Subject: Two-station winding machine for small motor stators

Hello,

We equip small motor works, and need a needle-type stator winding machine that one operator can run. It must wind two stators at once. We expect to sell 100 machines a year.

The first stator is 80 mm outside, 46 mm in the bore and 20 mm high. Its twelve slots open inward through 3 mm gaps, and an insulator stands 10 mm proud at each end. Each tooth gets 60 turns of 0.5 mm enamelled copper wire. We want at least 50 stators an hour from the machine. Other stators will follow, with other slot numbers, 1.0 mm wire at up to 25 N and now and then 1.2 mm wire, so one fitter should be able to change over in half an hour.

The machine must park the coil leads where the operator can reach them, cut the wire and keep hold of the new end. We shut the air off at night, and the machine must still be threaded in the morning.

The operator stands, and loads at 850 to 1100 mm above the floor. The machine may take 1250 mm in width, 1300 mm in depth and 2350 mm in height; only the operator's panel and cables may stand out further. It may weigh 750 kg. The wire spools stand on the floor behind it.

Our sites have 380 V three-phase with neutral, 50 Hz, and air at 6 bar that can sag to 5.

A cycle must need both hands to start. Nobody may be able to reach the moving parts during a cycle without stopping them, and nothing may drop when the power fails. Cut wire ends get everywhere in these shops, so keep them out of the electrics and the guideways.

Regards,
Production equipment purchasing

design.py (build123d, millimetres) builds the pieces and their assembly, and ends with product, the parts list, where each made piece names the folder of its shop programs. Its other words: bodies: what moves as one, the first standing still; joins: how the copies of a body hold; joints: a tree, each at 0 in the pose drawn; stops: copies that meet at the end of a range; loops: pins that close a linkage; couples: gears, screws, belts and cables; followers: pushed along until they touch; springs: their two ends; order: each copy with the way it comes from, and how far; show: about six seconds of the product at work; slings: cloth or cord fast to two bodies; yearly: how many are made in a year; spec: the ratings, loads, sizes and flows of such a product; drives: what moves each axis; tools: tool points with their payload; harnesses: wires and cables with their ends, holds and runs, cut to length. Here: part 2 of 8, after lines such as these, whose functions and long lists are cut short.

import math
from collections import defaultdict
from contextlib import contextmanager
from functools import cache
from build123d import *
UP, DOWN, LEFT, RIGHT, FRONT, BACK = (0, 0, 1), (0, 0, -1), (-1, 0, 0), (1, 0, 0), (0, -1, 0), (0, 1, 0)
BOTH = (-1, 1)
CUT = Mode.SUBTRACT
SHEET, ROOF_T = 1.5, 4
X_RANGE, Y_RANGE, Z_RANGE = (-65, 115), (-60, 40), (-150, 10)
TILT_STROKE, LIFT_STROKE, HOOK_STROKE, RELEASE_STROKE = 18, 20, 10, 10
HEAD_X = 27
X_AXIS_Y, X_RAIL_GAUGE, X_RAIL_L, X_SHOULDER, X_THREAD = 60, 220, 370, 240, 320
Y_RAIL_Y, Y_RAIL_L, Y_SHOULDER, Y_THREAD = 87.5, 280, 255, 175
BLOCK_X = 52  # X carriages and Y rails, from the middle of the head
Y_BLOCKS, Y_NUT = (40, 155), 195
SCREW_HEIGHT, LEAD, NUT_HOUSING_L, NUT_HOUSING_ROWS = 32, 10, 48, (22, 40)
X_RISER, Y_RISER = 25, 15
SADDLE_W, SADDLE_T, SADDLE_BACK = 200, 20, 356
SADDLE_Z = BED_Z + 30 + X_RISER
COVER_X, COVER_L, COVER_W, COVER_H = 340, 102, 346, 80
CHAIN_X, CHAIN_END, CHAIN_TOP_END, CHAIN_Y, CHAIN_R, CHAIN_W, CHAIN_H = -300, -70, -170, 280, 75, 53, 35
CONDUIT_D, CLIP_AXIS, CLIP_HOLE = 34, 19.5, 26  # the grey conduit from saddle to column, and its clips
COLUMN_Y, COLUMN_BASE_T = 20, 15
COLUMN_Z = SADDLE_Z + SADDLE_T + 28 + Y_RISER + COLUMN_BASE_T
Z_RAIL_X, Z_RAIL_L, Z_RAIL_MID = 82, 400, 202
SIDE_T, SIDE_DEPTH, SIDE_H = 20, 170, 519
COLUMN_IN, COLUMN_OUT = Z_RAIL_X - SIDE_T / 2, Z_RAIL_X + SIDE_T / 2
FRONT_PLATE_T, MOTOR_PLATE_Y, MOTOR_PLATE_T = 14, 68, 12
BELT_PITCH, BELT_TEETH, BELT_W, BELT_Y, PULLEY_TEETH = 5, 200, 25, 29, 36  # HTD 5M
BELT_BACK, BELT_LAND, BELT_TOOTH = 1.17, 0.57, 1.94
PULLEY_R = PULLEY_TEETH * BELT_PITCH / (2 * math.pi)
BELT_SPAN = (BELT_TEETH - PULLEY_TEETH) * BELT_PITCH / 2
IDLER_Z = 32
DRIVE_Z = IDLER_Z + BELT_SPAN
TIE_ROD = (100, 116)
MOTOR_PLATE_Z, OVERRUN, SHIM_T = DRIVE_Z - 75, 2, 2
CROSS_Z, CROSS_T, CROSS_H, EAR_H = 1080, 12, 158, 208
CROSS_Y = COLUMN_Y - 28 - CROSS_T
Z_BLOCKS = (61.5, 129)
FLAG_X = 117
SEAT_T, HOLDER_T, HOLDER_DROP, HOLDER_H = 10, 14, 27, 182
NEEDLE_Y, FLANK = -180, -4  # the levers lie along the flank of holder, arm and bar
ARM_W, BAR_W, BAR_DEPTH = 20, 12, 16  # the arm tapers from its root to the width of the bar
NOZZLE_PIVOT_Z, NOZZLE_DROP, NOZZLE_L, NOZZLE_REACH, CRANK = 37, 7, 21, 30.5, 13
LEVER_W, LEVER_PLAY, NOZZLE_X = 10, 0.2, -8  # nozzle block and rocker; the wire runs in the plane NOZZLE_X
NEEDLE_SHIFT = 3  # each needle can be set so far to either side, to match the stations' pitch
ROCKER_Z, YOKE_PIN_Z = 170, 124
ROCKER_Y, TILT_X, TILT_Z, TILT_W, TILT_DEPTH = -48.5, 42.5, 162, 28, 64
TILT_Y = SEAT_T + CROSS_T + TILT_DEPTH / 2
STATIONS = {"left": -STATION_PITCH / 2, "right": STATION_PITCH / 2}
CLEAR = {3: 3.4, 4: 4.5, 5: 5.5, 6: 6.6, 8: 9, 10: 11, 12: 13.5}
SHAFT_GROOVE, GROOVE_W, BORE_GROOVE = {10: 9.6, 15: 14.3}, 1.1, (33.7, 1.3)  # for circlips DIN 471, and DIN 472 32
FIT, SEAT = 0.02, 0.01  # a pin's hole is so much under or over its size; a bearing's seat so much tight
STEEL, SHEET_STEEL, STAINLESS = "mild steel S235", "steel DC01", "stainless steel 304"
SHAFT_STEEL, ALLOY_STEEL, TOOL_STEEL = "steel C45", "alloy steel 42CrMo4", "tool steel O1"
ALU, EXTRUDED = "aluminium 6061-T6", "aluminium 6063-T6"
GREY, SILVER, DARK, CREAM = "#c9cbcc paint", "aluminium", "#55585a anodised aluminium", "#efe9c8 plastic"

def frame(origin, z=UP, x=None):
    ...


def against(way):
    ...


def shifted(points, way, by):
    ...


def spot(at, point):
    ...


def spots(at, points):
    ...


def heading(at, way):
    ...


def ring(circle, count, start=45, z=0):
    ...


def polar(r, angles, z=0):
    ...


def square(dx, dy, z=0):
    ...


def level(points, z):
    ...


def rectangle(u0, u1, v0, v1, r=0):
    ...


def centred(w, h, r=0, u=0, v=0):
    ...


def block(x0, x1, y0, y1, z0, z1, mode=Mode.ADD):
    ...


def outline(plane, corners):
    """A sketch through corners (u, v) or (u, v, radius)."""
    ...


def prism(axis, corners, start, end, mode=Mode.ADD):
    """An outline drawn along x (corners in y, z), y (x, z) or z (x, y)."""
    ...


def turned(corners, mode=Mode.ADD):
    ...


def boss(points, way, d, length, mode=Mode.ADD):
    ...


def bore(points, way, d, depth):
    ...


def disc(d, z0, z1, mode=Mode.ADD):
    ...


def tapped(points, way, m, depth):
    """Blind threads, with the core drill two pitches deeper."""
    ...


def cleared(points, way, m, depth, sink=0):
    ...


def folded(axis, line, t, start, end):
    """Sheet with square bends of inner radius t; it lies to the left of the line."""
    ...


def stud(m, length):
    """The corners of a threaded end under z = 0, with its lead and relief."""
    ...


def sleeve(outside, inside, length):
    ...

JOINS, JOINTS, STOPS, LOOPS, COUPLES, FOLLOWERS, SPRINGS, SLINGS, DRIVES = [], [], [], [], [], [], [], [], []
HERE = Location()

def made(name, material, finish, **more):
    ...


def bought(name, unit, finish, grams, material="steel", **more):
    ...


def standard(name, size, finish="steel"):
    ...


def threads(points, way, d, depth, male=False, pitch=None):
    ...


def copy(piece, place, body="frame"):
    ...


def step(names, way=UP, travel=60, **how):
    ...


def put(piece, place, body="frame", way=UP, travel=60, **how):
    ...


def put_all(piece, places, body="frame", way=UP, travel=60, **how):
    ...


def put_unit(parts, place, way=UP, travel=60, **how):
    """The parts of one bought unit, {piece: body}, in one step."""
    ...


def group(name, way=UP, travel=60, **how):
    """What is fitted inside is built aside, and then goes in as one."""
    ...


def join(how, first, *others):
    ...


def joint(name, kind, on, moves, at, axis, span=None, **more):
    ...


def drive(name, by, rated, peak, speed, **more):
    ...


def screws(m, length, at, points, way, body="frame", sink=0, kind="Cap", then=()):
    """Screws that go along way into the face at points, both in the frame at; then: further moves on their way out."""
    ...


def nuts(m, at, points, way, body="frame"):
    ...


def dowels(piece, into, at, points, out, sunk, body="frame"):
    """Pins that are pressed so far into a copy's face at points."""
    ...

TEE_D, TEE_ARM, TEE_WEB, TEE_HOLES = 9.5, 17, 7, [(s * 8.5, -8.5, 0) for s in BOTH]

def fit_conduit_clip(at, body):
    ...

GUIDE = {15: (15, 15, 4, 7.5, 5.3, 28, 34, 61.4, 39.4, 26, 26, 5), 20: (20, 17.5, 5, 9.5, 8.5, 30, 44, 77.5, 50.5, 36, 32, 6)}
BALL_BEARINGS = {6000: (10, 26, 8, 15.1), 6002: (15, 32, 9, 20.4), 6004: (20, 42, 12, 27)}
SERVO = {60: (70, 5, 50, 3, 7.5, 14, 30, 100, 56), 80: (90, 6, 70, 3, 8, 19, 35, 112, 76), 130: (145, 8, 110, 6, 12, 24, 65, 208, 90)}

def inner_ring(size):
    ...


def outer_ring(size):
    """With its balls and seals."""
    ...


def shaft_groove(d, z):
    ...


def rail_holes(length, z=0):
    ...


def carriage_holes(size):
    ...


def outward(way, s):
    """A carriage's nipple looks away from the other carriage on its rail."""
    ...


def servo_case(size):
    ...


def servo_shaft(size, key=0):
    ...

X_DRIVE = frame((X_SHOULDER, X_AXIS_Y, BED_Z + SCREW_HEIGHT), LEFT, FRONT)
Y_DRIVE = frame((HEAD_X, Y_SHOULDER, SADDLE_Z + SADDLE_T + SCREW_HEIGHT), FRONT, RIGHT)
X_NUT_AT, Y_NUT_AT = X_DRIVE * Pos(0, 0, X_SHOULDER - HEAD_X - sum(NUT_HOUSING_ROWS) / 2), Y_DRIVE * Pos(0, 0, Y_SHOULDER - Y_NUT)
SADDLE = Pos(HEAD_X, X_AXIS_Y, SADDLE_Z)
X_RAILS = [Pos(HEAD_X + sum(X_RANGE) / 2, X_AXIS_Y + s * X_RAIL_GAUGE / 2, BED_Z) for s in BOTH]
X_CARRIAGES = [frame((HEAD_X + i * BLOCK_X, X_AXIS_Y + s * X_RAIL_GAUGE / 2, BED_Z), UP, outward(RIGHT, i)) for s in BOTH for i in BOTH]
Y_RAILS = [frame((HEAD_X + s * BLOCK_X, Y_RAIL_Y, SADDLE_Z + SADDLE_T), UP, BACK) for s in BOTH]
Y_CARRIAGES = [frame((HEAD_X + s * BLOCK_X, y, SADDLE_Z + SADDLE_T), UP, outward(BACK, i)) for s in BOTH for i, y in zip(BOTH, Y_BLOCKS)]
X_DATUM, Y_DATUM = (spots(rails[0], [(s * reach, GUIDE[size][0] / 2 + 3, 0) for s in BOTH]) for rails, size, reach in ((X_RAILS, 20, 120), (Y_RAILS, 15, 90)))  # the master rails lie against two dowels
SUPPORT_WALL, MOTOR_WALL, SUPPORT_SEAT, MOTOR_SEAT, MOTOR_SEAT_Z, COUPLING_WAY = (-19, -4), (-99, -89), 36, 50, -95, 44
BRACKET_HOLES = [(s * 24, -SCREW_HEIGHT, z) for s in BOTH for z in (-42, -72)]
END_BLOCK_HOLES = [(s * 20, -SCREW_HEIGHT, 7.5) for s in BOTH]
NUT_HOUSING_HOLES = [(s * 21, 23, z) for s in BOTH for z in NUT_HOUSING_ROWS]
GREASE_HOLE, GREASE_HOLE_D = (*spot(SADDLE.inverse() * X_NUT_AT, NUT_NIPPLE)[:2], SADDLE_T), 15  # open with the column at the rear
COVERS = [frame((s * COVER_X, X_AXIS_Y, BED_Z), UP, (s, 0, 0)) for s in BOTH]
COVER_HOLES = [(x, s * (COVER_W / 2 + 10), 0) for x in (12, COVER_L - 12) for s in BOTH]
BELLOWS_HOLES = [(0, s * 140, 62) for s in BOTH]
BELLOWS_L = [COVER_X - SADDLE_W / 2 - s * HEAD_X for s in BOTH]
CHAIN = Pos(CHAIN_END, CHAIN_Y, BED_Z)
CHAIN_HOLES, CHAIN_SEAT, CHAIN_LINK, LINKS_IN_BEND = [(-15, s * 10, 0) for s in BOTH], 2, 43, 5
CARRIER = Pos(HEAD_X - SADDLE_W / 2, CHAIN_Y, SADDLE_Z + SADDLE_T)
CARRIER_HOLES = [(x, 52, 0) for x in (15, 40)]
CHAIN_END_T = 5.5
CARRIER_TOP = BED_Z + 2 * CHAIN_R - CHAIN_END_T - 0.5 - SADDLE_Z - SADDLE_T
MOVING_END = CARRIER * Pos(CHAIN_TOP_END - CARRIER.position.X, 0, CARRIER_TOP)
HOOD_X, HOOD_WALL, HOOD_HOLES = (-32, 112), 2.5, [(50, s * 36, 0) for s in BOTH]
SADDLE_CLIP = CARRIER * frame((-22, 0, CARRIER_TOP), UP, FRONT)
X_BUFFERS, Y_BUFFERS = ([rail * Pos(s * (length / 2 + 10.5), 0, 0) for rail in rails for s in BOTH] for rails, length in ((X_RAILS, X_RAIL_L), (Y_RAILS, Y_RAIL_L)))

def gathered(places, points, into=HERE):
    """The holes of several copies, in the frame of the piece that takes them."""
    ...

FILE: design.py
def bellows(length, folds):
    """From the end cover at x = 0 to the saddle at -length."""
    w, fold, wall = COVER_W / 2, 9, 2.5
    zigzag = [(-3 - k * (length - 6) / (2 * folds), fold * (k % 2)) for k in range(2 * folds + 1)]
    with BuildPart() as part:
        loft([outline(Plane.YZ.offset(x), [(d - w, 1), (d - w, COVER_H - d), (w - d, COVER_H - d), (w - d, 1), (w - d - wall, 1), (w - d - wall, COVER_H - d - wall),
                                           (d + wall - w, COVER_H - d - wall), (d + wall - w, 1)]) for x, d in zigzag], ruled=True)
        half = [(w, COVER_H), (w, 1), (w - 14, 1), (w - 14, 55), (40, 55), (40, COVER_H - 12)]
        for x in (-3, -length):
            prism("x", half + [(-y, z) for y, z in half[::-1]], x, x + 3)
        bore(BELLOWS_HOLES, LEFT, 4, 3)
        cleared(shifted(BELLOWS_HOLES, LEFT, length), RIGHT, 4, 3)
    return part.part


@bought("Left bellows", "bellows way cover 346 x 80, 14 folds, 65 to 420 long", "black rubber", 520, "rubber coated fabric", flexible=True, threads=threads(BELLOWS_HOLES, LEFT, 4, 3))
def make_left_bellows():
    return bellows(BELLOWS_L[0], 14)


@bought("Right bellows", "bellows way cover 346 x 80, 11 folds, 55 to 330 long", "black rubber", 450, "rubber coated fabric", flexible=True, threads=threads(BELLOWS_HOLES, LEFT, 4, 3))
def make_right_bellows():
    return bellows(BELLOWS_L[1], 11)


def chain_band(high, straight_links=False):
    """The side view of a band of that height along the chain's middle line."""
    bend, top, mid = CHAIN_X - CHAIN_END, CHAIN_TOP_END - CHAIN_END, CHAIN_H / 2 + CHAIN_R
    outer, inner, turn = CHAIN_R + high / 2, CHAIN_R - high / 2, 180 / LINKS_IN_BEND
    knuckles = [(bend + x, mid + z) for x, z, _ in polar(outer / math.cos(math.radians(turn / 2)), [90 + (k + 0.5) * turn for k in range(LINKS_IN_BEND)])]
    round_bend = [(bend - outer, mid + s * outer, outer - 0.5) for s in (1, -1)]
    return [(top, mid + outer), *(knuckles if straight_links else round_bend), (0, mid - outer),
            (0, mid - inner), (bend - inner, mid - inner, inner - 0.5), (bend - inner, mid + inner, inner - 0.5), (top, mid + inner)]


@bought("Drag chain", f"drag chain 25 x 38 inside, R {CHAIN_R}, travel 200", "black plastic", 480, "pa6 glass filled")
def make_drag_chain():
    bend, mid, turn = CHAIN_X - CHAIN_END, CHAIN_H / 2 + CHAIN_R, 180 / LINKS_IN_BEND
    in_bend = [90 + (k + 0.5) * turn for k in range(LINKS_IN_BEND)]
    pivots = polar(CHAIN_R, in_bend) + [((k + 0.5) * CHAIN_LINK, s * CHAIN_R, 0) for s, count in zip(BOTH, (5, 3)) for k in range(count)]
    with BuildPart() as part:
        prism("y", chain_band(CHAIN_H, True), -CHAIN_W / 2, CHAIN_W / 2)
        prism("y", chain_band(25), -19, 19, CUT)
        with Locations(*[(bend + CHAIN_LINK * (k + 0.5), 0, mid) for k in range(4)]):  # windows between the cross bars
            Box(25, 38, 4 * mid, mode=CUT)
        with Locations(*[Pos(bend, 0, mid) * Rot(0, a, 0) * Pos(CHAIN_R, 0, 0) for a in in_bend]):
            Box(1.5 * CHAIN_H, 38, 18, mode=CUT)
        for s in BOTH:  # the links' pivots
            bore([(bend + x, s * CHAIN_W / 2, mid + z) for x, z, _ in pivots], (0, -s, 0), 12, 1.5)
        block(-30, 0, -19, 19, 5, CHAIN_H, CUT)
        prism("z", [(0, -6), (12, -6), (12, -9), (16, -9), (16, 9), (12, 9), (12, 6), (0, 6)], 2.5, 6)  # tongue for the cable tie
        cleared(CHAIN_HOLES, UP, 5, CHAIN_SEAT)
        bore(level(CHAIN_HOLES, CHAIN_SEAT), UP, 11, 5)
    return part.part


@made("Chain carrier", STEEL, "black paint")
def make_chain_carrier():
    tip = CHAIN_TOP_END - 30 - CARRIER.position.X
    with BuildPart() as part:
        folded("x", [(62, 3), (36, 3), (36, CARRIER_TOP), (-37, CARRIER_TOP)], 3, 5, 50)
        prism("z", [(5, -37), (5, 22), (tip, 22, 5), (tip, -37, 5)], CARRIER_TOP - 3, CARRIER_TOP)
        cleared(CARRIER_HOLES, UP, 5, 3)
        cleared(gathered([SADDLE_CLIP], [(CLIP_HOLE, 0, 0)], CARRIER), DOWN, 6, 3)
        cleared(gathered([MOVING_END], CHAIN_HOLES, CARRIER), DOWN, 5, 3)
    return part.part


@bought("Chain end bracket", "end bracket for a drag chain 25 x 38, with two M5 inserts", "black plastic", 22, "pa6 glass filled", threads=threads(CHAIN_HOLES, UP, 5, CHAIN_END_T))
def make_chain_end_bracket():  # its cheeks take the last link between them; their pivots aren't drawn
    inside = CHAIN_W / 2 + 0.5
    with BuildPart() as part:
        prism("y", [(-32, 0), (0, 0), (0, CHAIN_END_T + CHAIN_H, 4), (-32, CHAIN_END_T + CHAIN_H, 14)], -inside - 3, inside + 3)
        block(-32, 0, -inside, inside, CHAIN_END_T, 2 * CHAIN_H, CUT)
        bore(CHAIN_HOLES, UP, 5, CHAIN_END_T)
    return part.part


@made("Cable hood", "PA12", "black plastic")
def make_cable_hood():  # closes round the chain's fixed end and over the slot in the bed, and keeps scraps of wire off the drives
    half, high = CHAIN_W / 2 + 0.3, CHAIN_H + 0.3
    with BuildPart() as part:
        prism("x", [(-half - HOOD_WALL, 0), (half + HOOD_WALL, 0), (half + HOOD_WALL, high + HOOD_WALL, 2), (-half - HOOD_WALL, high + HOOD_WALL, 2)], *HOOD_X)
        prism("z", centred(14, 2 * HOOD_HOLES[1][1] + 12, 4, HOOD_HOLES[1][0]), 0, HOOD_WALL)
        block(HOOD_X[0], HOOD_X[1] - HOOD_WALL, -half, half, 0, high, CUT)
        cleared(HOOD_HOLES, UP, 4, HOOD_WALL)
    return part.part


def fit_guides(axis, size, length, rails, carriages, on, moves):
    for rail in rails:
        name, holes = put(f"{axis} rail", rail, on, heading(rail, UP)), rail_holes(length, GUIDE[size][1])
        screws(GUIDE[size][2], 20, rail, holes, DOWN, on, GUIDE[size][4])
        if axis == "Z":  # these face the cutters and their scraps of wire
            join("press", name, *put_all("Rail cap", [rail * frame(p, DOWN) for p in holes], on, heading(rail, UP), 10))
    put_all(f"{axis} carriage", carriages, moves, heading(rails[0], RIGHT), length)


def fit_screw_drive(axis, at, nut_at, length, on, moves, plugs):
    spins, along, name = f"{axis.lower()} screw", heading(at, UP), f"{axis.lower()} axis"
    with group(f"{axis} drive", UP, 80):
        put("Motor bracket", at, on)
        put_unit({"Screw support": on, "Screw support rings": spins}, at, path=[heading(at, (0, 0, -22)), (0, 0, 70)])
        screws(4, 20, at, ring(44, 4, z=-29), UP, on)
        screw, nut = step([copy(f"{axis} ball screw", at, spins), copy(f"{axis} ball nut", nut_at, moves)], along)
        put("Screw lock nut", at * Pos(0, 0, -39), spins, against(along), 80)
        clutch = put("Screw coupling", at * Pos(0, 0, -82), spins, against(along), 70)
        motor = put_unit({"Slide servo": on, "Slide servo shaft": spins}, at * Pos(0, 0, MOTOR_WALL[0]) * Rot(0, 0, plugs), against(along))
        screws(5, 16, at, ring(70, 4, z=MOTOR_WALL[0] - SERVO[60][4]), UP, on)
        put("Nut housing", nut_at, moves, along, length)
        screws(5, 20, nut_at, ring(38, 4, z=-10), UP, moves)
        bearing, _ = put_unit({"End bearing inner": spins, "End bearing outer": on}, at * Pos(0, 0, length), along, 20)
        join("snap", put("Screw circlip", at * Pos(0, 0, length + BALL_BEARINGS[6000][2]), spins, along, 10), screw)
        put("End block", at * Pos(0, 0, length), on, along, 20)
    screws(5, 20, at, shifted(BRACKET_HOLES, BACK, 8), FRONT, on)
    screws(5, 50, at * Pos(0, 50, length), END_BLOCK_HOLES, FRONT, on, 10)
    join("clamp", clutch, screw, motor[1])
    join("press", bearing, screw)
    joint(name, "slide", on, moves, spot(nut_at, (0, 0, 0)), against(along), X_RANGE if axis == "X" else Y_RANGE)
    joint(spins, "hinge", on, spins, spot(at, (0, 0, 0)), along)
    COUPLES.append({"follows": spins, "drive": name, "ratio": 360 / LEAD, "between": [screw, nut], "unit": True})
    drive(name, motor, 700, 2100, 500)  # 1.27 N m on a lead of 10


def fit_slides():
    dowels("Dowel", "Bed-1", HERE, X_DATUM, UP, 12)
    fit_guides("X", 20, X_RAIL_L, X_RAILS, X_CARRIAGES, "frame", "saddle")
    fit_screw_drive("X", X_DRIVE, X_NUT_AT, X_THREAD, "frame", "saddle", 90)
    put_all("Stop buffer", X_BUFFERS)
    put("Drag chain", CHAIN)
    screws(5, 12, CHAIN, level(CHAIN_HOLES, CHAIN_SEAT), DOWN, kind="Button")
    put("Cable hood", CHAIN)
    screws(4, 10, CHAIN, level(HOOD_HOLES, HOOD_WALL), DOWN, kind="Button")
    put_all("X riser", [SADDLE * Pos(0, s * X_RAIL_GAUGE / 2, -X_RISER) for s in BOTH], "saddle")
    saddle = put("Saddle", SADDLE, "saddle", path=[(0, 0, 20), (20, 0, 0), (0, 0, 150)])
    screws(5, 45, HERE, level(gathered(X_CARRIAGES, carriage_holes(20)), SADDLE_Z + SADDLE_T), DOWN, "saddle", 5.5)
    screws(6, 25, X_NUT_AT, shifted(NUT_HOUSING_HOLES, BACK, SADDLE_T), FRONT, "saddle", 6.5)
    dowels("Dowel", saddle, HERE, Y_DATUM, UP, 12, "saddle")
    join("press", put("Grease plug", SADDLE * Pos(*GREASE_HOLE), "saddle", UP, 15), saddle)
    fit_guides("Y", 15, Y_RAIL_L, Y_RAILS, Y_CARRIAGES, "saddle", "column")
    fit_screw_drive("Y", Y_DRIVE, Y_NUT_AT, Y_THREAD, "saddle", "column", -90)
    put_all("Stop buffer", Y_BUFFERS, "saddle")
    put("Chain carrier", CARRIER, "saddle", BACK, 80)
    screws(5, 12, CARRIER, level(CARRIER_HOLES, 3), DOWN, "saddle")
    put("Chain end bracket", MOVING_END, "saddle", path=[(35, 0, 0), (0, 0, 60)])
    screws(5, 8, MOVING_END, level(CHAIN_HOLES, -3), UP, "saddle", kind="Button")
    fit_conduit_clip(SADDLE_CLIP, "saddle")
    for piece, at, length in zip(("Left bellows", "Right bellows"), COVERS, BELLOWS_L):
        folds = put(piece, at, travel=100)
        screws(4, 10, at, shifted(BELLOWS_HOLES, LEFT, length - 3), LEFT, "saddle", kind="Button")
        put("End cover", at, travel=100)
        screws(4, 10, at, level(COVER_HOLES, SHEET), DOWN, kind="Button")
        screws(4, 6, at, shifted(BELLOWS_HOLES, RIGHT, SHEET), LEFT, kind="Button")
        SLINGS.append([folds, "frame", "saddle"])


# ======== Column and Z drive
# The column's frame: the origin on top of its base, midway between the sides' front edges.
# A pulley's frame: the origin in the middle of the belt, z to the rear, x up.

COLUMN = Pos(HEAD_X, COLUMN_Y, COLUMN_Z)
PULLEY, IDLER = frame((0, BELT_Y, DRIVE_Z), BACK, UP), frame((0, BELT_Y, IDLER_Z), BACK, UP)
BRAKE, Z_MOTOR = frame((0, -FRONT_PLATE_T, DRIVE_Z), FRONT, UP), frame((0, MOTOR_PLATE_Y + MOTOR_PLATE_T, DRIVE_Z), FRONT, UP)
Z_RAILS = [COLUMN * frame((s * Z_RAIL_X, 0, Z_RAIL_MID), FRONT, UP) for s in BOTH]
Z_CARRIAGES = [frame((HEAD_X + s * Z_RAIL_X, COLUMN_Y, CROSS_Z + z), FRONT, outward(UP, i)) for s in BOTH for i, z in zip(BOTH, Z_BLOCKS)]
SIDE_FOOT_HOLES = [(s * Z_RAIL_X, y, 0) for s in BOTH for y in (25, 85, 145)]
SIDE_DOWELS = [(s * Z_RAIL_X, y, 0) for s in BOTH for y in (45, 125)]
SIDE_TOP_HOLES = [(s * Z_RAIL_X, y, SIDE_H) for s in BOTH for y in (25, 145)]
FRONT_PLATE_HOLES = [(s * Z_RAIL_X, 0, z) for s in BOTH for z in (426, 483)]
BRIDGE_HOLES = [(s * x, 160, 0) for s in BOTH for x in (38, 54)]
BRAKE_RECESS_D, BRAKE_RECESS_Z = 25, -15
BRAKE_FLANGE_D, BRAKE_SEAT_Z, BRAKE_FLANGE_Z, BRAKE_KEY_AT = 46, -12, -21, (6, 0, -55)
IDLER_FOOT_X, IDLER_FOOT_W, IDLER_FOOT_H, IDLER_TOE, IDLER_FOOT_ROWS = 46, 22, 16, 8, (18, 56)  # the belt pulls between the two rows of screws
IDLER_FOOT_HOLES = [(s * IDLER_FOOT_X, y, 0) for s in BOTH for y in IDLER_FOOT_ROWS]
FLAG_TOP = 154  # from the crossplate's lower edge
SENSOR_Z = {s: CROSS_Z + FLAG_TOP - COLUMN_Z + Z_RANGE[1] + past for s, past in zip(BOTH, (1, -5))}  # the limit trips between the travel's end and the buffer, home before it
SENSOR_HOLES = [(0, y, 0) for y in (6, 36)]
CONDUIT_Y, CONDUIT_Z, HOSE_TIE = 274, 284, (68, 344)
COLUMN_CLIP = frame((0, CONDUIT_Y + CLIP_AXIS, CONDUIT_Z), FRONT, RIGHT)
TEES = [frame((s * 25, CONDUIT_Y + CLIP_AXIS, HOSE_TIE[1] - s * 5), FRONT, RIGHT) for s in BOTH]  # share the tilt valve's two lines between the needles
CONDUIT_BRACKET_HOLES = [(0, y, CONDUIT_Z) for y in (142, 160)]
Z_SERVO, Z_BRAKE = "AC servo motor 130 flange, 400 V 3 kW, 14.3 N m, 2000 rpm, keyed shaft, absolute encoder", "spring-applied brake 8 N m, 24 V 25 W, bore 19, with dust cap 106 x 43"
IDLER_BRACKET_Y, IDLER_BEARINGS, AXLE_D, AXLE_STUD_L = (46, 66), (-8.5, 0.5, 9.5), 12, 14  # the bearings' faces in the pulley's frame


def motor_plate_holes(s, x):
    return [(s * x, MOTOR_PLATE_Y + MOTOR_PLATE_T / 2, DRIVE_Z + k * 33) for k in BOTH]


@made("Column base", ALU, SILVER)
def make_column_base():
    with BuildPart() as part:
        block(-COLUMN_OUT, COLUMN_OUT, -15, 175, -COLUMN_BASE_T, 0)
        prism("z", rectangle(-29, 29, -5, 190, 4.5), -COLUMN_BASE_T, 0, CUT)  # way of the Y screw's end block
        cleared(level(gathered(Y_CARRIAGES, carriage_holes(15), COLUMN), 0), DOWN, 4, COLUMN_BASE_T, 4.5)
        cleared(level(SIDE_FOOT_HOLES, -COLUMN_BASE_T), UP, 8, COLUMN_BASE_T, 8.5)
        bore(BRIDGE_HOLES + IDLER_FOOT_HOLES, DOWN, 6, COLUMN_BASE_T)
        bore(SIDE_DOWELS, DOWN, 6 - FIT, COLUMN_BASE_T)
    return part.part


def column_side(s):
    inward = (-s, 0, 0)
    with BuildPart() as part:
        block(s * COLUMN_IN, s * COLUMN_OUT, 0, SIDE_DEPTH, 0, SIDE_H)
        prism("x", rectangle(56, 130, 160, 330, 20), s * COLUMN_IN, s * COLUMN_OUT, CUT)  # hand hole to the belt clamp
        if s < 0:  # the master rail's shoulder
            prism("x", [(0, 0), (0, Z_RAIL_L), (-3, Z_RAIL_L - 15), (-3, 0)], -COLUMN_OUT, -Z_RAIL_X - GUIDE[15][0] / 2)
        else:  # a key reaches the belt clamp's screws through these
            bore(gathered([CROSS], JAW_HOLES, COLUMN), RIGHT, 9, COLUMN_OUT)
        tapped(SIDE_FOOT_HOLES, UP, 8, 21)
        bore(SIDE_DOWELS, UP, 6 + FIT, 12)
        tapped([(s * Z_RAIL_X, SIDE_DEPTH / 2, SIDE_H)], DOWN, 8, 16)  # for a lifting eye
        tapped(SIDE_TOP_HOLES, DOWN, 4, 11)
        tapped(FRONT_PLATE_HOLES, BACK, 6, 15)
        tapped(gathered(Z_RAILS, rail_holes(Z_RAIL_L), COLUMN), BACK, 4, 12)
        cleared(motor_plate_holes(s, COLUMN_OUT), inward, 6, SIDE_T, 6.5)
        cleared([(s * COLUMN_OUT, *TIE_ROD)], inward, 8, SIDE_T, 8.5)
        tapped(spots(Pos(s * COLUMN_OUT, 0, SENSOR_Z[s]), SENSOR_HOLES), inward, 3, 9)
        tapped(shifted(CONDUIT_BRACKET_HOLES, RIGHT, s * COLUMN_OUT), inward, 4, 10)
    return part.part


@made("Left column side", ALU, SILVER)
def make_left_column_side():
    return column_side(-1)


@made("Right column side", ALU, SILVER)
def make_right_column_side():
    return column_side(1)


@made("Tie rod", SHAFT_STEEL, "chrome")
def make_tie_rod():
    with BuildPart() as part:
        disc(20, -COLUMN_IN, COLUMN_IN)
        chamfer(part.edges().filter_by(GeomType.CIRCLE), 0.5)
        for s in BOTH:
            tapped([(0, 0, s * COLUMN_IN)], (0, 0, -s), 8, 16)
    return part.part


@made("Motor plate", ALU, DARK)
def make_motor_plate():
    with BuildPart() as part:
        block(-COLUMN_IN, COLUMN_IN, MOTOR_PLATE_Y, MOTOR_PLATE_Y + MOTOR_PLATE_T, MOTOR_PLATE_Z, SIDE_H)
        bore([(0, MOTOR_PLATE_Y, DRIVE_Z)], BACK, 110, MOTOR_PLATE_T)  # servo 130 input
        bore(spots(Z_MOTOR, ring(145, 4)), FRONT, 8, MOTOR_PLATE_T)
        for s in BOTH:
            tapped(motor_plate_holes(s, COLUMN_IN), (-s, 0, 0), 6, 14)
    return part.part


@made("Front plate", ALU, "#9a9ca0 anodised aluminium")
def make_front_plate():  # it slides over the bearing and is centred by it before its screws are tightened
    half = [(43, 372), (43, 410, 5), (COLUMN_OUT, 410), (COLUMN_OUT, SIDE_H)]
    with BuildPart() as part:
        prism("y", half + [(-c[0], *c[1:]) for c in half[::-1]], -FRONT_PLATE_T, 0)
        bore([(0, -FRONT_PLATE_T, DRIVE_Z)], BACK, 42 + FIT, FRONT_PLATE_T)  # housing seat 6004, floating
        cleared(spots(BRAKE, ring(90, 3, 0)), BACK, 5, FRONT_PLATE_T)
        cleared(shifted(FRONT_PLATE_HOLES, FRONT, FRONT_PLATE_T), BACK, 6, FRONT_PLATE_T, 6.5)
    return part.part


@made("Column top", ALU, SILVER)
def make_column_top():
    with BuildPart() as part:
        block(-COLUMN_OUT, COLUMN_OUT, -FRONT_PLATE_T, SIDE_DEPTH, 0, 8)
        cleared(level(SIDE_TOP_HOLES, 8), DOWN, 4, 8, 4.5)
        tapped([(-30, -FRONT_PLATE_T, 4)], BACK, 4, 8)  # spare, for a cable clip
    return part.part


@made("Conduit bracket", SHEET_STEEL, "black paint")
def make_conduit_bracket():
    back, (tie_x, tie_z) = CONDUIT_Y + CLIP_AXIS, HOSE_TIE
    with BuildPart() as part:
        folded("z", [(-COLUMN_OUT, 134), (-COLUMN_OUT, back), (COLUMN_OUT, back), (COLUMN_OUT, 134)], 3, CONDUIT_Z - 12, CONDUIT_Z + 12)
        prism("y", [(-80, CONDUIT_Z), (80, CONDUIT_Z), (80, tie_z + 14, 6), (-80, tie_z + 14, 6)], back, back + 3)
        for x, z, _ in square(2 * tie_x, 10):  # slots for the hoses' ties
            prism("y", centred(7, 3.5, 1, x, tie_z + z), back, back + 3, CUT)
        cleared([spot(COLUMN_CLIP, (CLIP_HOLE, 0, 0))], BACK, 6, 3)
        bore(gathered(TEES, TEE_HOLES), BACK, 3, 3)
        for s in BOTH:
            cleared(shifted(CONDUIT_BRACKET_HOLES, RIGHT, s * COLUMN_OUT), (s, 0, 0), 4, 3)
    return part.part


@made("Nut bridge", ALU, SILVER)
def make_nut_bridge():
    with BuildPart() as part:
        block(-62, 62, 125, 170, 0, 10)
        block(-28, 28, 125, 170, -3, 0)
        cleared(level(BRIDGE_HOLES + gathered([Y_NUT_AT], NUT_HOUSING_HOLES, COLUMN), 10), DOWN, 6, 13)
    return part.part


@made("Idler bracket", ALU, DARK)
def make_idler_bracket():
    inner, outer = (IDLER_FOOT_X + s * IDLER_FOOT_W / 2 for s in BOTH)
    half = [(outer, SHIM_T), (outer, IDLER_FOOT_H), (32, IDLER_FOOT_H, 8.5), (32, 62, 10)]
    with BuildPart() as part:
        prism("y", half + [(-c[0], *c[1:]) for c in half[::-1]], *IDLER_BRACKET_Y)
        for s in BOTH:
            block(s * inner, s * outer, IDLER_TOE, IDLER_BRACKET_Y[0], SHIM_T, IDLER_FOOT_H)
        bore([(0, IDLER_BRACKET_Y[0], IDLER_Z)], BACK, AXLE_D, 20)
        cleared(IDLER_FOOT_HOLES, UP, 6, IDLER_FOOT_H)
    return part.part


@bought("Belt shim", f"pack of slotted shims {IDLER_FOOT_W} x {IDLER_BRACKET_Y[1] - IDLER_TOE} x {SHIM_T}, leaves of 0.05 to 0.5", "stainless steel", 15, STAINLESS)
def make_belt_shim():  # with the screws slack, leaves are drawn out or pushed in from the front until the belt has its tension
    with BuildPart() as part:
        block(-IDLER_FOOT_W / 2, IDLER_FOOT_W / 2, IDLER_TOE, IDLER_BRACKET_Y[1], 0, SHIM_T)
        prism("z", rectangle(-CLEAR[6] / 2, CLEAR[6] / 2, IDLER_FOOT_ROWS[0] - CLEAR[6] / 2, 80, 3.2), 0, SHIM_T, CUT)
    return part.part


def pulley_rim():
    tip, half = PULLEY_R - BELT_LAND, BELT_W / 2 + 1
    with BuildSketch(Plane.XY.offset(-half)) as teeth:
        Circle(tip)
        with PolarLocations(tip, PULLEY_TEETH, 180 / PULLEY_TEETH):
            SlotOverall(4.4, 3.7, mode=CUT)
    extrude(teeth.sketch, amount=2 * half)
    boss([(0, 0, half), (0, 0, -half - 1.5)], UP, 63, 1.5)


@bought("Drive pulley", "timing pulley HTD 5M, 36 teeth, 25 mm belt, bore 24, keyway, four M4 in a register 46 H7 true to the bore", SILVER, 190, "aluminium",
        threads=threads(ring(36, 4, z=BRAKE_SEAT_Z), UP, 4, 12) + threads([(23, 0, 20)], LEFT, 5, 7.7))
def make_drive_pulley():
    with BuildPart() as part:
        pulley_rim()
        disc(46, 15, 25)
        disc(24, -15, 25, CUT)  # keyed hub 24
        block(0, 15.3, -4, 4, -15, 25, CUT)
        disc(BRAKE_FLANGE_D, -15, BRAKE_SEAT_Z, CUT)
        bore(ring(36, 4, z=BRAKE_SEAT_Z), UP, 4, 12)
        bore([(23, 0, 20)], LEFT, 5, 9)
    return part.part


@bought("Idler pulley", "idler pulley HTD 5M, 36 teeth, 25 mm belt, blind bore 32 with circlip groove", "#7c8088 anodised aluminium", 140, "aluminium")
def make_idler_pulley():
    (front, _, rear), (groove, width) = IDLER_BEARINGS, BORE_GROOVE
    with BuildPart() as part:
        pulley_rim()
        disc(10, -15, 15, CUT)
        disc(27, front - 4, 15, CUT)
        disc(32 - SEAT, front, 15, CUT)  # housing seat 6002
        disc(groove, rear, rear + width, CUT)
    return part.part


@made("Idler axle", SHAFT_STEEL, "blackened steel", threads=threads([(0, 0, IDLER_BRACKET_Y[1] - BELT_Y + AXLE_STUD_L - 3)], DOWN, 10, AXLE_STUD_L - 3, True))
def make_idler_axle():
    (front, _, rear), (collar, back) = IDLER_BEARINGS, (y - BELT_Y for y in IDLER_BRACKET_Y)
    seat, spigot = 7.5 - SEAT / 2, (AXLE_D - FIT) / 2
    with BuildPart() as part:
        turned([*[(r, back - 3 - z) for r, z in stud(10, AXLE_STUD_L)], (spigot, back - 3), (spigot, collar), (9.5, collar), (9.5, rear),
                (seat, rear), (seat, front - 2.5), (7, front - 3), (0, front - 3)])  # shaft seat 6002
        shaft_groove(15, front - GROOVE_W)
    return part.part


@standard("Idler bearing inner", "BEARING 6002")
def make_idler_bearing_inner():
    return inner_ring(6002)


@standard("Idler bearing outer", "BEARING 6002")
def make_idler_bearing_outer():
    return outer_ring(6002)


def belt_point(s, h):
    """The point s along the pitch line from the idler's side, and h outside it."""
    lap, s = divmod(s, BELT_TEETH * BELT_PITCH / 2)
    turn = max(s - BELT_SPAN, 0) / PULLEY_R
    x, y = min(s, BELT_SPAN) + (PULLEY_R + h) * math.sin(turn), (PULLEY_R + h) * math.cos(turn)
    return (BELT_SPAN - x, -y) if lap else (x, y)


@bought("Z belt", "timing belt round-tooth 5 mm, 25 wide, endless, 1000 long, 200 teeth", "black rubber", 85, "rubber", flexible=True)
def make_z_belt():
    tooth = [(-1.7, 0), (-0.7, BELT_TOOTH), (0.7, BELT_TOOTH), (1.7, 0)]
    with BuildPart() as part:
        with BuildSketch():
            with Locations((BELT_SPAN / 2, 0)):
                SlotCenterToCenter(BELT_SPAN, 2 * (PULLEY_R + BELT_BACK))
        extrude(amount=BELT_W / 2, both=True)
        prism("z", [belt_point((k + 0.5) * BELT_PITCH + u, -BELT_LAND - d) for k in range(BELT_TEETH) for u, d in tooth], -BELT_W, BELT_W, CUT)
    return part.part


@bought("Z servo", Z_SERVO, "black paint", 9570, "aluminium and steel")
def make_z_servo():
    return servo_case(130)


@bought("Z servo shaft", Z_SERVO, "steel", 1100)
def make_z_servo_shaft():
    return servo_shaft(130, 8)


@made("Brake shaft", SHAFT_STEEL, "blackened steel")
def make_brake_shaft():  # the rim of its flange centres it in the pulley
    rim = (BRAKE_FLANGE_D - SEAT) / 2
    with BuildPart() as part:
        turned([(0, BRAKE_SEAT_Z), (rim, BRAKE_SEAT_Z), (rim, BRAKE_FLANGE_Z), (12.5, BRAKE_FLANGE_Z), (12.5, -31), (10 + SEAT / 2, -31), (10 + SEAT / 2, -42.5), (9.5, -43), (9.5, -64), (9, -64.5), (0, -64.5)])
        tapped([(0, 0, -64.5)], UP, 5, 11)
        disc(BRAKE_RECESS_D, BRAKE_RECESS_Z, BRAKE_SEAT_Z, CUT)  # clears the motor shaft's end
        cleared(ring(36, 4, z=BRAKE_SEAT_Z), DOWN, 4, BRAKE_SEAT_Z - BRAKE_FLANGE_Z)
        prism("x", centred(6, 16, 2.95, v=BRAKE_KEY_AT[2]), BRAKE_KEY_AT[0], 10, CUT)  # keyed shaft 19
    return part.part


@bought("Brake key", "parallel key 6 x 6 x 16", "steel", 4)
def make_brake_key():
    with BuildPart() as part:
        prism("x", centred(6.02, 16, 2.95), 0, 6)
    return part.part


@standard("Brake bearing inner", "BEARING 6004")
def make_brake_bearing_inner():
    return inner_ring(6004)


@standard("Brake bearing outer", "BEARING 6004")
def make_brake_bearing_outer():
    return outer_ring(6004)


@bought("Z brake", Z_BRAKE, "#a9a595 paint", 1356, threads=threads(ring(90, 3, 0), UP, 5, 13))
def make_z_brake():
    with BuildPart() as part:
        turned([(18.05, 0), (53, 0), (53, 43, 2), (0, 43), (0, 32), (18.05, 32)])
        bore(ring(90, 3, 0), UP, 5, 13)
    return part.part


@bought("Z brake hub", Z_BRAKE, "steel", 144)
def make_z_brake_hub():
    with BuildPart() as part:
        turned([(9.5, 0), (13.5, 0), (13.5, 2), (18, 2), (18, 22), (9.5, 22)])
        block(0, 12.3, -3, 3, 0, 22, CUT)  # keyed hub 19
    return part.part


@bought("Hub washer", "shaft end washer 5.5 x 25 x 3", "blackened steel", 11)
def make_hub_washer():
    return sleeve(25, CLEAR[5], 3)


@bought("Z sensor", "slot photo sensor, 5 mm gap, PNP 24 V, with foot", "black plastic", 12, "PBT")
def make_z_sensor():
    gap = FLAG_X - COLUMN_OUT
    with BuildPart() as part:
        prism("z", [(0, 2), (3, 2), (3, 11), (gap - 2.5, 11), (gap - 2.5, 22), (gap + 2.5, 22), (gap + 2.5, 11), (gap + 8, 11), (gap + 8, 31), (3, 31), (3, 40), (0, 40)], -7, 7)
        cleared(SENSOR_HOLES, RIGHT, 3, 3)
    return part.part

def fit_idler():
    at, (*seats, rear) = COLUMN * IDLER, IDLER_BEARINGS
    with group("idler"):
        axle = put("Idler axle", at, "column")
        rings = [put_unit({"Idler bearing inner": "column", "Idler bearing outer": "z idler"}, at * Pos(0, 0, z), FRONT, 30)[1] for z in seats[::-1]]
        join("snap", put("Axle circlip", at * frame((0, 0, seats[0]), DOWN), "column", FRONT, 10), axle)
        idler = put("Idler pulley", at, "z idler", FRONT, 40)
        join("press", idler, *rings)
        join("snap", put("Bore circlip", at * Pos(0, 0, rear), "z idler", BACK, 50), idler)
        put("Idler bracket", COLUMN, "column", BACK, 40)
        nuts(10, COLUMN, [(0, IDLER_BRACKET_Y[1], IDLER_Z)], BACK, "column")
    screws(6, 30, COLUMN, level(IDLER_FOOT_HOLES, IDLER_FOOT_H), DOWN, "column")
    return idler


def fit_column():
    put_all("Y riser", [Pos(HEAD_X + s * BLOCK_X, sum(Y_BLOCKS) / 2, COLUMN_Z - COLUMN_BASE_T - Y_RISER) for s in BOTH], "column")
    with group("column", UP, 80):
        dowels("Dowel", put("Column base", COLUMN, "column"), COLUMN, SIDE_DOWELS, UP, 8, "column")
        step([copy("Left column side", COLUMN, "column"), copy("Right column side", COLUMN, "column")])
        screws(8, 25, COLUMN, level(SIDE_FOOT_HOLES, -COLUMN_BASE_T), UP, "column", 8.5)
        fit_guides("Z", 15, Z_RAIL_L, Z_RAILS, Z_CARRIAGES, "column", "head")
    screws(4, 30, HERE, level(gathered(Y_CARRIAGES, carriage_holes(15)), COLUMN_Z), DOWN, "column", 4.5)
    put("Nut bridge", COLUMN, "column")
    screws(6, 20, COLUMN, level(BRIDGE_HOLES, 10), DOWN, "column")
    screws(6, 25, COLUMN, level(gathered([Y_NUT_AT], NUT_HOUSING_HOLES, COLUMN), 10), DOWN, "column")
    put_all("Belt shim", [COLUMN * Pos(s * IDLER_FOOT_X, 0, 0) for s in BOTH], "column")
    idler = fit_idler()
    put("Tie rod", COLUMN * frame((0, *TIE_ROD), RIGHT), "column", BACK, 100)
    put("Motor plate", COLUMN, "column", UP, 170)
    for s in BOTH:
        screws(8, 25, COLUMN, [(s * COLUMN_OUT, *TIE_ROD)], (-s, 0, 0), "column", 8.5)
        screws(6, 25, COLUMN, motor_plate_holes(s, COLUMN_OUT), (-s, 0, 0), "column", 6.5)
    motor = step([copy("Z servo", COLUMN * Z_MOTOR * Rot(0, 0, 90), "column"), copy("Z servo shaft", COLUMN * Z_MOTOR, "z pulley")], BACK, 170)
    screws(8, 25, COLUMN * Z_MOTOR, ring(145, 4, z=-SERVO[130][4]), UP, "column")
    pulley = put("Drive pulley", COLUMN * PULLEY, "z pulley", FRONT, 90)
    screws(5, 8, COLUMN * PULLEY, [(23, 0, 20)], LEFT, "z pulley", kind="Set")
    belt = put("Z belt", COLUMN * IDLER, "column", in_place="wound")
    shaft = put("Brake shaft", COLUMN * PULLEY, "z pulley", FRONT)
    screws(4, 20, COLUMN * PULLEY, ring(36, 4, z=BRAKE_FLANGE_Z), UP, "z pulley")
    bearing, _ = put_unit({"Brake bearing inner": "z pulley", "Brake bearing outer": "column"}, COLUMN * BRAKE * Pos(0, 0, -12), FRONT, 40)
    put("Front plate", COLUMN, "column", FRONT)
    screws(6, 20, COLUMN, shifted(FRONT_PLATE_HOLES, FRONT, FRONT_PLATE_T), BACK, "column", 6.5)
    key = put("Brake key", COLUMN * PULLEY * Pos(*BRAKE_KEY_AT), "z pulley", UP, 10)
    put("Z brake hub", COLUMN * BRAKE, "z pulley", FRONT)
    put("Hub washer", COLUMN * BRAKE * Pos(0, 0, 22), "z pulley", FRONT, 10)
    screws(5, 12, COLUMN * BRAKE, [(0, 0, 25)], DOWN, "z pulley")
    put("Z brake", COLUMN * BRAKE, "column", FRONT)
    screws(5, 25, COLUMN * BRAKE, ring(90, 3, 0, -FRONT_PLATE_T), UP, "column")
    put("Column top", COLUMN * Pos(0, 0, SIDE_H), "column")
    screws(4, 12, COLUMN, shifted(SIDE_TOP_HOLES, UP, 8), DOWN, "column", 4.5)
    for s in BOTH:
        at = COLUMN * frame((s * COLUMN_OUT, 0, SENSOR_Z[s]), (0, 0, s), (s, 0, 0))
        put("Z sensor", at, "column", (s, 0, 0))
        screws(3, 10, at, shifted(SENSOR_HOLES, RIGHT, 3), LEFT, "column")
    join("press", bearing, shaft)
    join("press", key, shaft)
    joint("z axis", "slide", "column", "head", (HEAD_X, CROSS_Y, CROSS_Z + sum(Z_BLOCKS) / 2), UP, Z_RANGE)
    joint("z pulley", "hinge", "column", "z pulley", spot(COLUMN * PULLEY, (0, 0, 0)), FRONT)
    joint("z idler", "hinge", "column", "z idler", spot(COLUMN * IDLER, (0, 0, 0)), FRONT)
    COUPLES.append({"follows": "z pulley", "drive": "z axis", "ratio": 360 / (PULLEY_TEETH * BELT_PITCH), "between": [pulley, "Belt clamp plate-1"], "belt": belt})
    COUPLES.append({"follows": "z idler", "drive": "z pulley", "between": [idler, pulley], "belt": belt})
    drive("z axis", motor, 450, 900, 2000, brake=True)  # the belt's working pull; the motor gives 500 N


# ======== Crossplate
# Its frame: the origin in the middle of its lower front edge.

CROSS = Pos(HEAD_X, CROSS_Y, CROSS_Z)
NEEDLES = {side: Pos(x, CROSS_Y - SEAT_T, CROSS_Z - HOLDER_DROP) for side, x in STATIONS.items()}
CLAMP_HOLES = [(s * 16, 0, z) for z in (104, 141) for s in BOTH]
JAW_Y = COLUMN_Y + BELT_Y - CROSS_Y
JAW_HOLES = [(38, JAW_Y + s * 18, z) for s in BOTH for z in (90, 130)]
FLAG_HOLES = [(0, 0, 129), (0, 0, 142)]
SEAT_HOLES = {"left": [(-140, 0, 34), (-120, 0, 9)], "right": [(181, 0, 34), (120, 0, 9)]}
SEAT_DOWELS = {"left": [(-181, 0, 30), (-133, 0, 20)], "right": [(140, 0, 28), (182, 0, 18)]}
STOP_ARM_T, BUFFER_H = 12, 20
STOP_ARM_HOLES, STOP_ARM_DOWELS = ([(38, JAW_Y + s * half, 110) for s in BOTH] for half in (6.5, 17))
# the buffers' seats: the lower buffer meets the tie rod, the upper one the motor plate
Z_BUFFERS = gathered([COLUMN], [(38 + STOP_ARM_T / 2, TIE_ROD[0], TIE_ROD[1] + 10 - Z_RANGE[0] + OVERRUN + BUFFER_H),
                                (38 + STOP_ARM_T / 2, MOTOR_PLATE_Y + MOTOR_PLATE_T / 2, MOTOR_PLATE_Z - Z_RANGE[1] - OVERRUN - BUFFER_H)], CROSS)
HOLDER_HOLES = [(x, 0, z) for x in (8, 41) for z in (12, 35)]
HOLDER_SEATS, HOLDER_SEAT_D, HOLDER_SLOT = shifted(HOLDER_HOLES, FRONT, HOLDER_T - 4), 12, 2 * NEEDLE_SHIFT
SEAT_SINK = 6.5  # the holder slides over these screws' heads
TILT_L, TILT_HOLE_X, TILT_HOLE_Z, TILT_SINK, ABUTMENT_H = 56, 8, 48, 6, 16
TILT_HOLES = [(TILT_X + s * TILT_HOLE_X, SEAT_T + CROSS_T, TILT_Z + TILT_HOLE_Z) for s in BOTH]
YOKE_ROD_X, HOLDER_PAD_PITCH, HOLDER_PAD_Z = 14, 11, 172
YOKE_GUIDE_HOLES, HOLDER_PAD_HOLES = ([(YOKE_ROD_X + s * pitch / 2, SEAT_T + CROSS_T, z) for s in BOTH] for pitch, z in ((16, 75), (HOLDER_PAD_PITCH, HOLDER_PAD_Z)))
PAD_SLOT_L = HOLDER_PAD_PITCH + HOLDER_SLOT + CLEAR[5]  # one slot takes both screws of a holder's pad
PAD_SLOTS = gathered(NEEDLES.values(), [(YOKE_ROD_X, 0, HOLDER_PAD_Z)], CROSS)
ABUTMENT_HOLE = (TILT_X, SEAT_T, TILT_Z + TILT_L + ABUTMENT_H / 2)


def pad_slot(x, z, start, end):
    prism("y", centred(PAD_SLOT_L, CLEAR[5], CLEAR[5] / 2 - 0.05, x, z), start, end, CUT)


@made("Crossplate", ALU, "#d6d6d3 anodised aluminium")
def make_crossplate():
    with BuildPart() as part:
        prism("y", [(-188, 0), (189, 0), (189, EAR_H, 4), (158, EAR_H, 4), (158, CROSS_H, 4), (-127, CROSS_H, 4), (-127, EAR_H, 4), (-158, EAR_H, 4), (-158, CROSS_H, 4), (-188, CROSS_H)], 0, CROSS_T)
        for window in ((-57, 57, 22, 73), (-154, -120, 59, 123), (112.5, 154, 59, 123)):
            prism("y", rectangle(*window, 3), 0, CROSS_T, CUT)
        prism("y", rectangle(-200, -185, 76, 130, 6.5), 0, CROSS_T, CUT)  # room to shift the left rocker
        for x, _, z in PAD_SLOTS:
            pad_slot(x, z, 0, CROSS_T)
        cleared(shifted(gathered(Z_CARRIAGES, carriage_holes(15), CROSS), FRONT, CROSS_T), BACK, 4, CROSS_T, 4.5)
        cleared(CLAMP_HOLES, BACK, 6, CROSS_T, 6.5)
        cleared(gathered([Pos(s * FLAG_X, 0, 0) for s in BOTH], FLAG_HOLES), BACK, 3, CROSS_T, 3.5)
        bore(SEAT_HOLES["left"] + SEAT_HOLES["right"], BACK, 6, CROSS_T)
        bore(SEAT_DOWELS["left"] + SEAT_DOWELS["right"], BACK, 4 - FIT, CROSS_T)
        cleared(gathered(NEEDLES.values(), [ABUTMENT_HOLE], CROSS), BACK, 5, CROSS_T)
        tapped(gathered(NEEDLES.values(), TILT_HOLES, CROSS), FRONT, 5, 8.5)
        bore(gathered(NEEDLES.values(), YOKE_GUIDE_HOLES, CROSS), FRONT, 5, CROSS_T)
    return part.part


def holder_seat(side, corners):
    with BuildPart() as part:
        prism("y", corners, -SEAT_T, 0)
        cleared(shifted(SEAT_HOLES[side], FRONT, SEAT_T), BACK, 6, SEAT_T, SEAT_SINK)
        bore(gathered([NEEDLES[side]], HOLDER_HOLES, CROSS), BACK, 5, SEAT_T)
        bore(SEAT_DOWELS[side], FRONT, 4 + FIT, 6)
    return part.part


@made("Left holder seat", ALU, SILVER)
def make_left_holder_seat():
    return holder_seat("left", [(-188, -25), (-128, -25), (-128, 0, 3), (-112, 0), (-112, 20), (-134, 42), (-188, 42)])


@made("Right holder seat", ALU, SILVER)
def make_right_holder_seat():
    return holder_seat("right", [(189, -25), (128, -25), (128, 0, 3), (112, 0), (112, 20), (134, 42), (189, 42)])


@made("Belt clamp", ALU, DARK)
def make_belt_clamp():
    back = PULLEY_R + BELT_BACK
    with BuildPart() as part:
        prism("z", [(-28, CROSS_T), (38, CROSS_T), (38, JAW_Y + 23), (back, JAW_Y + 23), (back, 34), (-28, 34)], 70, 135)
        block(-28, 38, CROSS_T, 24, 135, 149)  # this lip passes in front of the front plate when the buffer gives
        tapped(shifted(CLAMP_HOLES[:2], BACK, CROSS_T), BACK, 6, 16)
        bore(CLAMP_HOLES[2:], BACK, 6, 24)
        cleared(JAW_HOLES, LEFT, 4, 10)
        bore(STOP_ARM_HOLES, LEFT, 5, 10)
        bore(STOP_ARM_DOWELS, LEFT, 6 - FIT, 10)
    return part.part


@made("Stop arm", ALU, SILVER)
def make_stop_arm():
    (x, low_y, low), (_, high_y, high) = Z_BUFFERS
    with BuildPart() as part:
        prism("x", [(JAW_Y - 26, 97, 2), (low_y - 22, 97, 6), (low_y - 11, low), (low_y + 11, low), (low_y + 11, low + 22), (high_y + 11, high), (JAW_Y - 26, high, 2)], x - STOP_ARM_T / 2, x + STOP_ARM_T / 2)
        cleared(shifted(STOP_ARM_HOLES, RIGHT, STOP_ARM_T), LEFT, 5, STOP_ARM_T, 3.5)
        bore(STOP_ARM_DOWELS, RIGHT, 6 + FIT, STOP_ARM_T)
        for seat, way in zip(Z_BUFFERS, (UP, DOWN)):
            tapped([seat], way, 6, 12)
    return part.part


@made("Belt clamp plate", ALU, SILVER)
def make_belt_clamp_plate():  # its ribs lie between the belt's teeth
    tips, rib, ribs = PULLEY_R - BELT_LAND - BELT_TOOTH, 1.8, range(85, 136, BELT_PITCH)
    ends = ribs[0] - rib / 2, ribs[-1] + rib / 2
    with BuildPart() as part:
        block(tips - 8, tips, JAW_Y - 23, JAW_Y + 23, *ends)
        for s in BOTH:  # lands that seat on the clamp beside the belt
            block(tips, PULLEY_R + BELT_BACK, JAW_Y + s * (BELT_W / 2 + 1), JAW_Y + s * 23, *ends)
        with Locations(*[(tips + 0.75, JAW_Y, z) for z in ribs]):
            Box(1.5, BELT_W + 2, rib)
        bore(JAW_HOLES, LEFT, 4, 25)
    return part.part


@made("Sensor flag", ALU, "black anodised aluminium")
def make_sensor_flag():
    with BuildPart() as part:
        block(-5, 5, CROSS_T, 26, 124, FLAG_TOP)
        block(-1, 1, 26, 60, 129, FLAG_TOP)  # the right rocker's tail rises under the blade
        tapped(shifted(FLAG_HOLES, BACK, CROSS_T), BACK, 3, 9)
    return part.part


@bought("Wire eyelet", "ceramic wire eyelet 6 x 5, bore 3", "#d8b8b8 plastic", 0.6, "alumina")
def make_wire_eyelet():
    with BuildPart() as part:
        turned([(1.5, -5), (3, -5), (3, 0), (4, 0), (4, 1.5), (1.5, 1.5, 1)])
    return part.part


# ======== Needles
# A needle's frame: the origin on the holder's lower rear edge, over the station's middle line.
# The wire comes from the tensioner's arm to the eyelet on the bar, down through the rocker, and round the roller into the nozzle.
# The roller turns on the nozzle's own pivot, so the wire runs straight into the nozzle at any tilt.
# The cylinder has stroke to spare at both ends, so it presses the nozzle block against the bar's lug, level or tilted:
# at 4.5 bar and with a tenth lost to friction, with 3.0 and 2.4 N m. Wire of 1.0 at 30 N, dragged and bent over the lip, asks for 2.3 N m.
# At 6 bar the yoke's pin carries 483 N and the link 343 N; their pins lie in forks. Fulcrum and pivot seat on wide shoulders.

FOOT_H, ARM_LOW, ARM_TIP = 47, 116, NEEDLE_Y + 6  # the arm rises from the holder's foot, to pass over the fixture
GUSSET_Y, LIP_T, LIP_LOW = (-24, -80), 8, 100
ARM_TAPER = math.degrees(math.atan2(ARM_W - BAR_W, -HOLDER_T - ARM_TIP))
BAR_FRONT = ARM_TIP - BAR_DEPTH
ARM_HOLES = [(FLANK + ARM_W / 2, 0, z) for z in (65, 151)]
BAR_TOP_HOLE, BAR_LOW_HOLE = ((FLANK + BAR_W / 2, ARM_TIP, z) for z in (HOLDER_H - 10, LIP_LOW + 7))  # the lower screw goes in from behind
TIE_HOLES = [(2, -22, HOLDER_H), (22, -HOLDER_T / 2, HOLDER_H)]
NOZZLE_PIVOT_D, NOZZLE_PLAY, NOZZLE_FLOAT = 6, 0.03, 0.04
LEVER_X, BLOCK_FACES = ((FLANK - gap - LEVER_W, FLANK - gap) for gap in (LEVER_PLAY, NOZZLE_FLOAT / 2))  # faces of the rocker and of the nozzle block
WIRE_Y, GUIDE_T = NEEDLE_Y + NOZZLE_DROP, 5
ROLLER_D, ROLLER_W, ROLLER_RING_D, FORK_GAP, FORK_FLOOR = 15, 3.4, 7.2, 4, NOZZLE_L - NOZZLE_REACH
LUG_Y, LUG_Z, LUG_H = (0, 4), (9, 14), 1.8  # the nozzle block's stop, from its pivot
BLOCK_FRONT, BLOCK_LOW, BLOCK_TOP, BLOCK_TAIL, BLOCK_HUB = -18, -11, CRANK + 4.5, 12, 5.5
SHANK_D, SHANK_FLAT, BLADE_W, NOZZLE_BORE = 4, 1.7, 2, 1.3
NOZZLE_LIP, NOZZLE_RIM = 1.2, 0.1  # radii of the bell mouth and of the tip's outer edge
NOZZLE_LOCK = (NOZZLE_X - SHANK_FLAT, -14, -NOZZLE_DROP)
FULCRUM_D, YOKE_PIN_D, YOKE_PIN_L, YOKE_ROLLER_D, PIVOT_PLAY = 10, 6, 30, 10, 0.05
BUSH_D, YOKE_ROLLER_L = FULCRUM_D + 2, LEVER_W + 2 * NEEDLE_SHIFT
YOKE_Z, YOKE_W, YOKE_LUGS, YOKE_GUIDE_T, YOKE_GUIDE_W = (-21, -2, 6), 20, (52, 149), 6, 28
YOKE_FORK, YOKE_FLOOR, YOKE_CHEEK = [x + s * (NEEDLE_SHIFT + LEVER_PLAY) for s, x in zip(BOTH, LEVER_X)], -13.5, 6
YOKE_ROD_L = YOKE_LUGS[1] - YOKE_LUGS[0] + LEVER_W + TILT_STROKE
LINK_Y, LINK_L = NEEDLE_Y - CRANK, ROCKER_Z - NOZZLE_PIVOT_Z - CRANK
LINK_W, LINK_T, LINK_PIN_D, LINK_FLOOR = 8, FORK_GAP - LEVER_PLAY, 4, CRANK - 5
PIN_HOLE = LINK_PIN_D + PIVOT_PLAY
ROCKER_NOSE, ROCKER_TAIL, ROCKER_DROP, ROCKER_HALF = LINK_Y - ROCKER_Y, TILT_Y - ROCKER_Y, YOKE_PIN_Z - ROCKER_Z, 12
TAIL_HALF, TAIL_KNEE, ROLLER_RUN = 11, (43, 30), 8  # the roller runs so far into the tail as the nozzle tilts
# width, and from and to along the rocker, of the link's fork and of the wire's slot, which clears the wire at any tilt
ROCKER_SLOTS = {"fork": (FORK_GAP, ROCKER_NOSE - 10, ROCKER_NOSE + 7), "wire slot": (5, WIRE_Y - ROCKER_Y - 8, WIRE_Y - ROCKER_Y + 4)}
TILT_CYLINDER = f"flat short-stroke air cylinder {TILT_W} x {TILT_DEPTH}, oval magnetic piston equal to bore 32, stroke 20, inside thread M6"
WIRE_ROLLER = f"ceramic wire guide roller {ROLLER_D} x {ROLLER_W}, V groove, on a shielded ball bearing {NOZZLE_PIVOT_D} x 10 x 3"
TILT_PORTS, YOKE_LOCK, YOKE_ROD_LOCK = [(TILT_W / 2, 0, z) for z in (22, 40)], (TILT_X + 9, 0, -10), (YOKE_ROD_X, YOKE_W / 2, -8)
TILT_SWITCH = frame((0, TILT_DEPTH / 2, 36), BACK, UP)
LOOM_CLIP_SCREW = (TILT_X, TILT_Y + 80, TILT_Z + TILT_L)
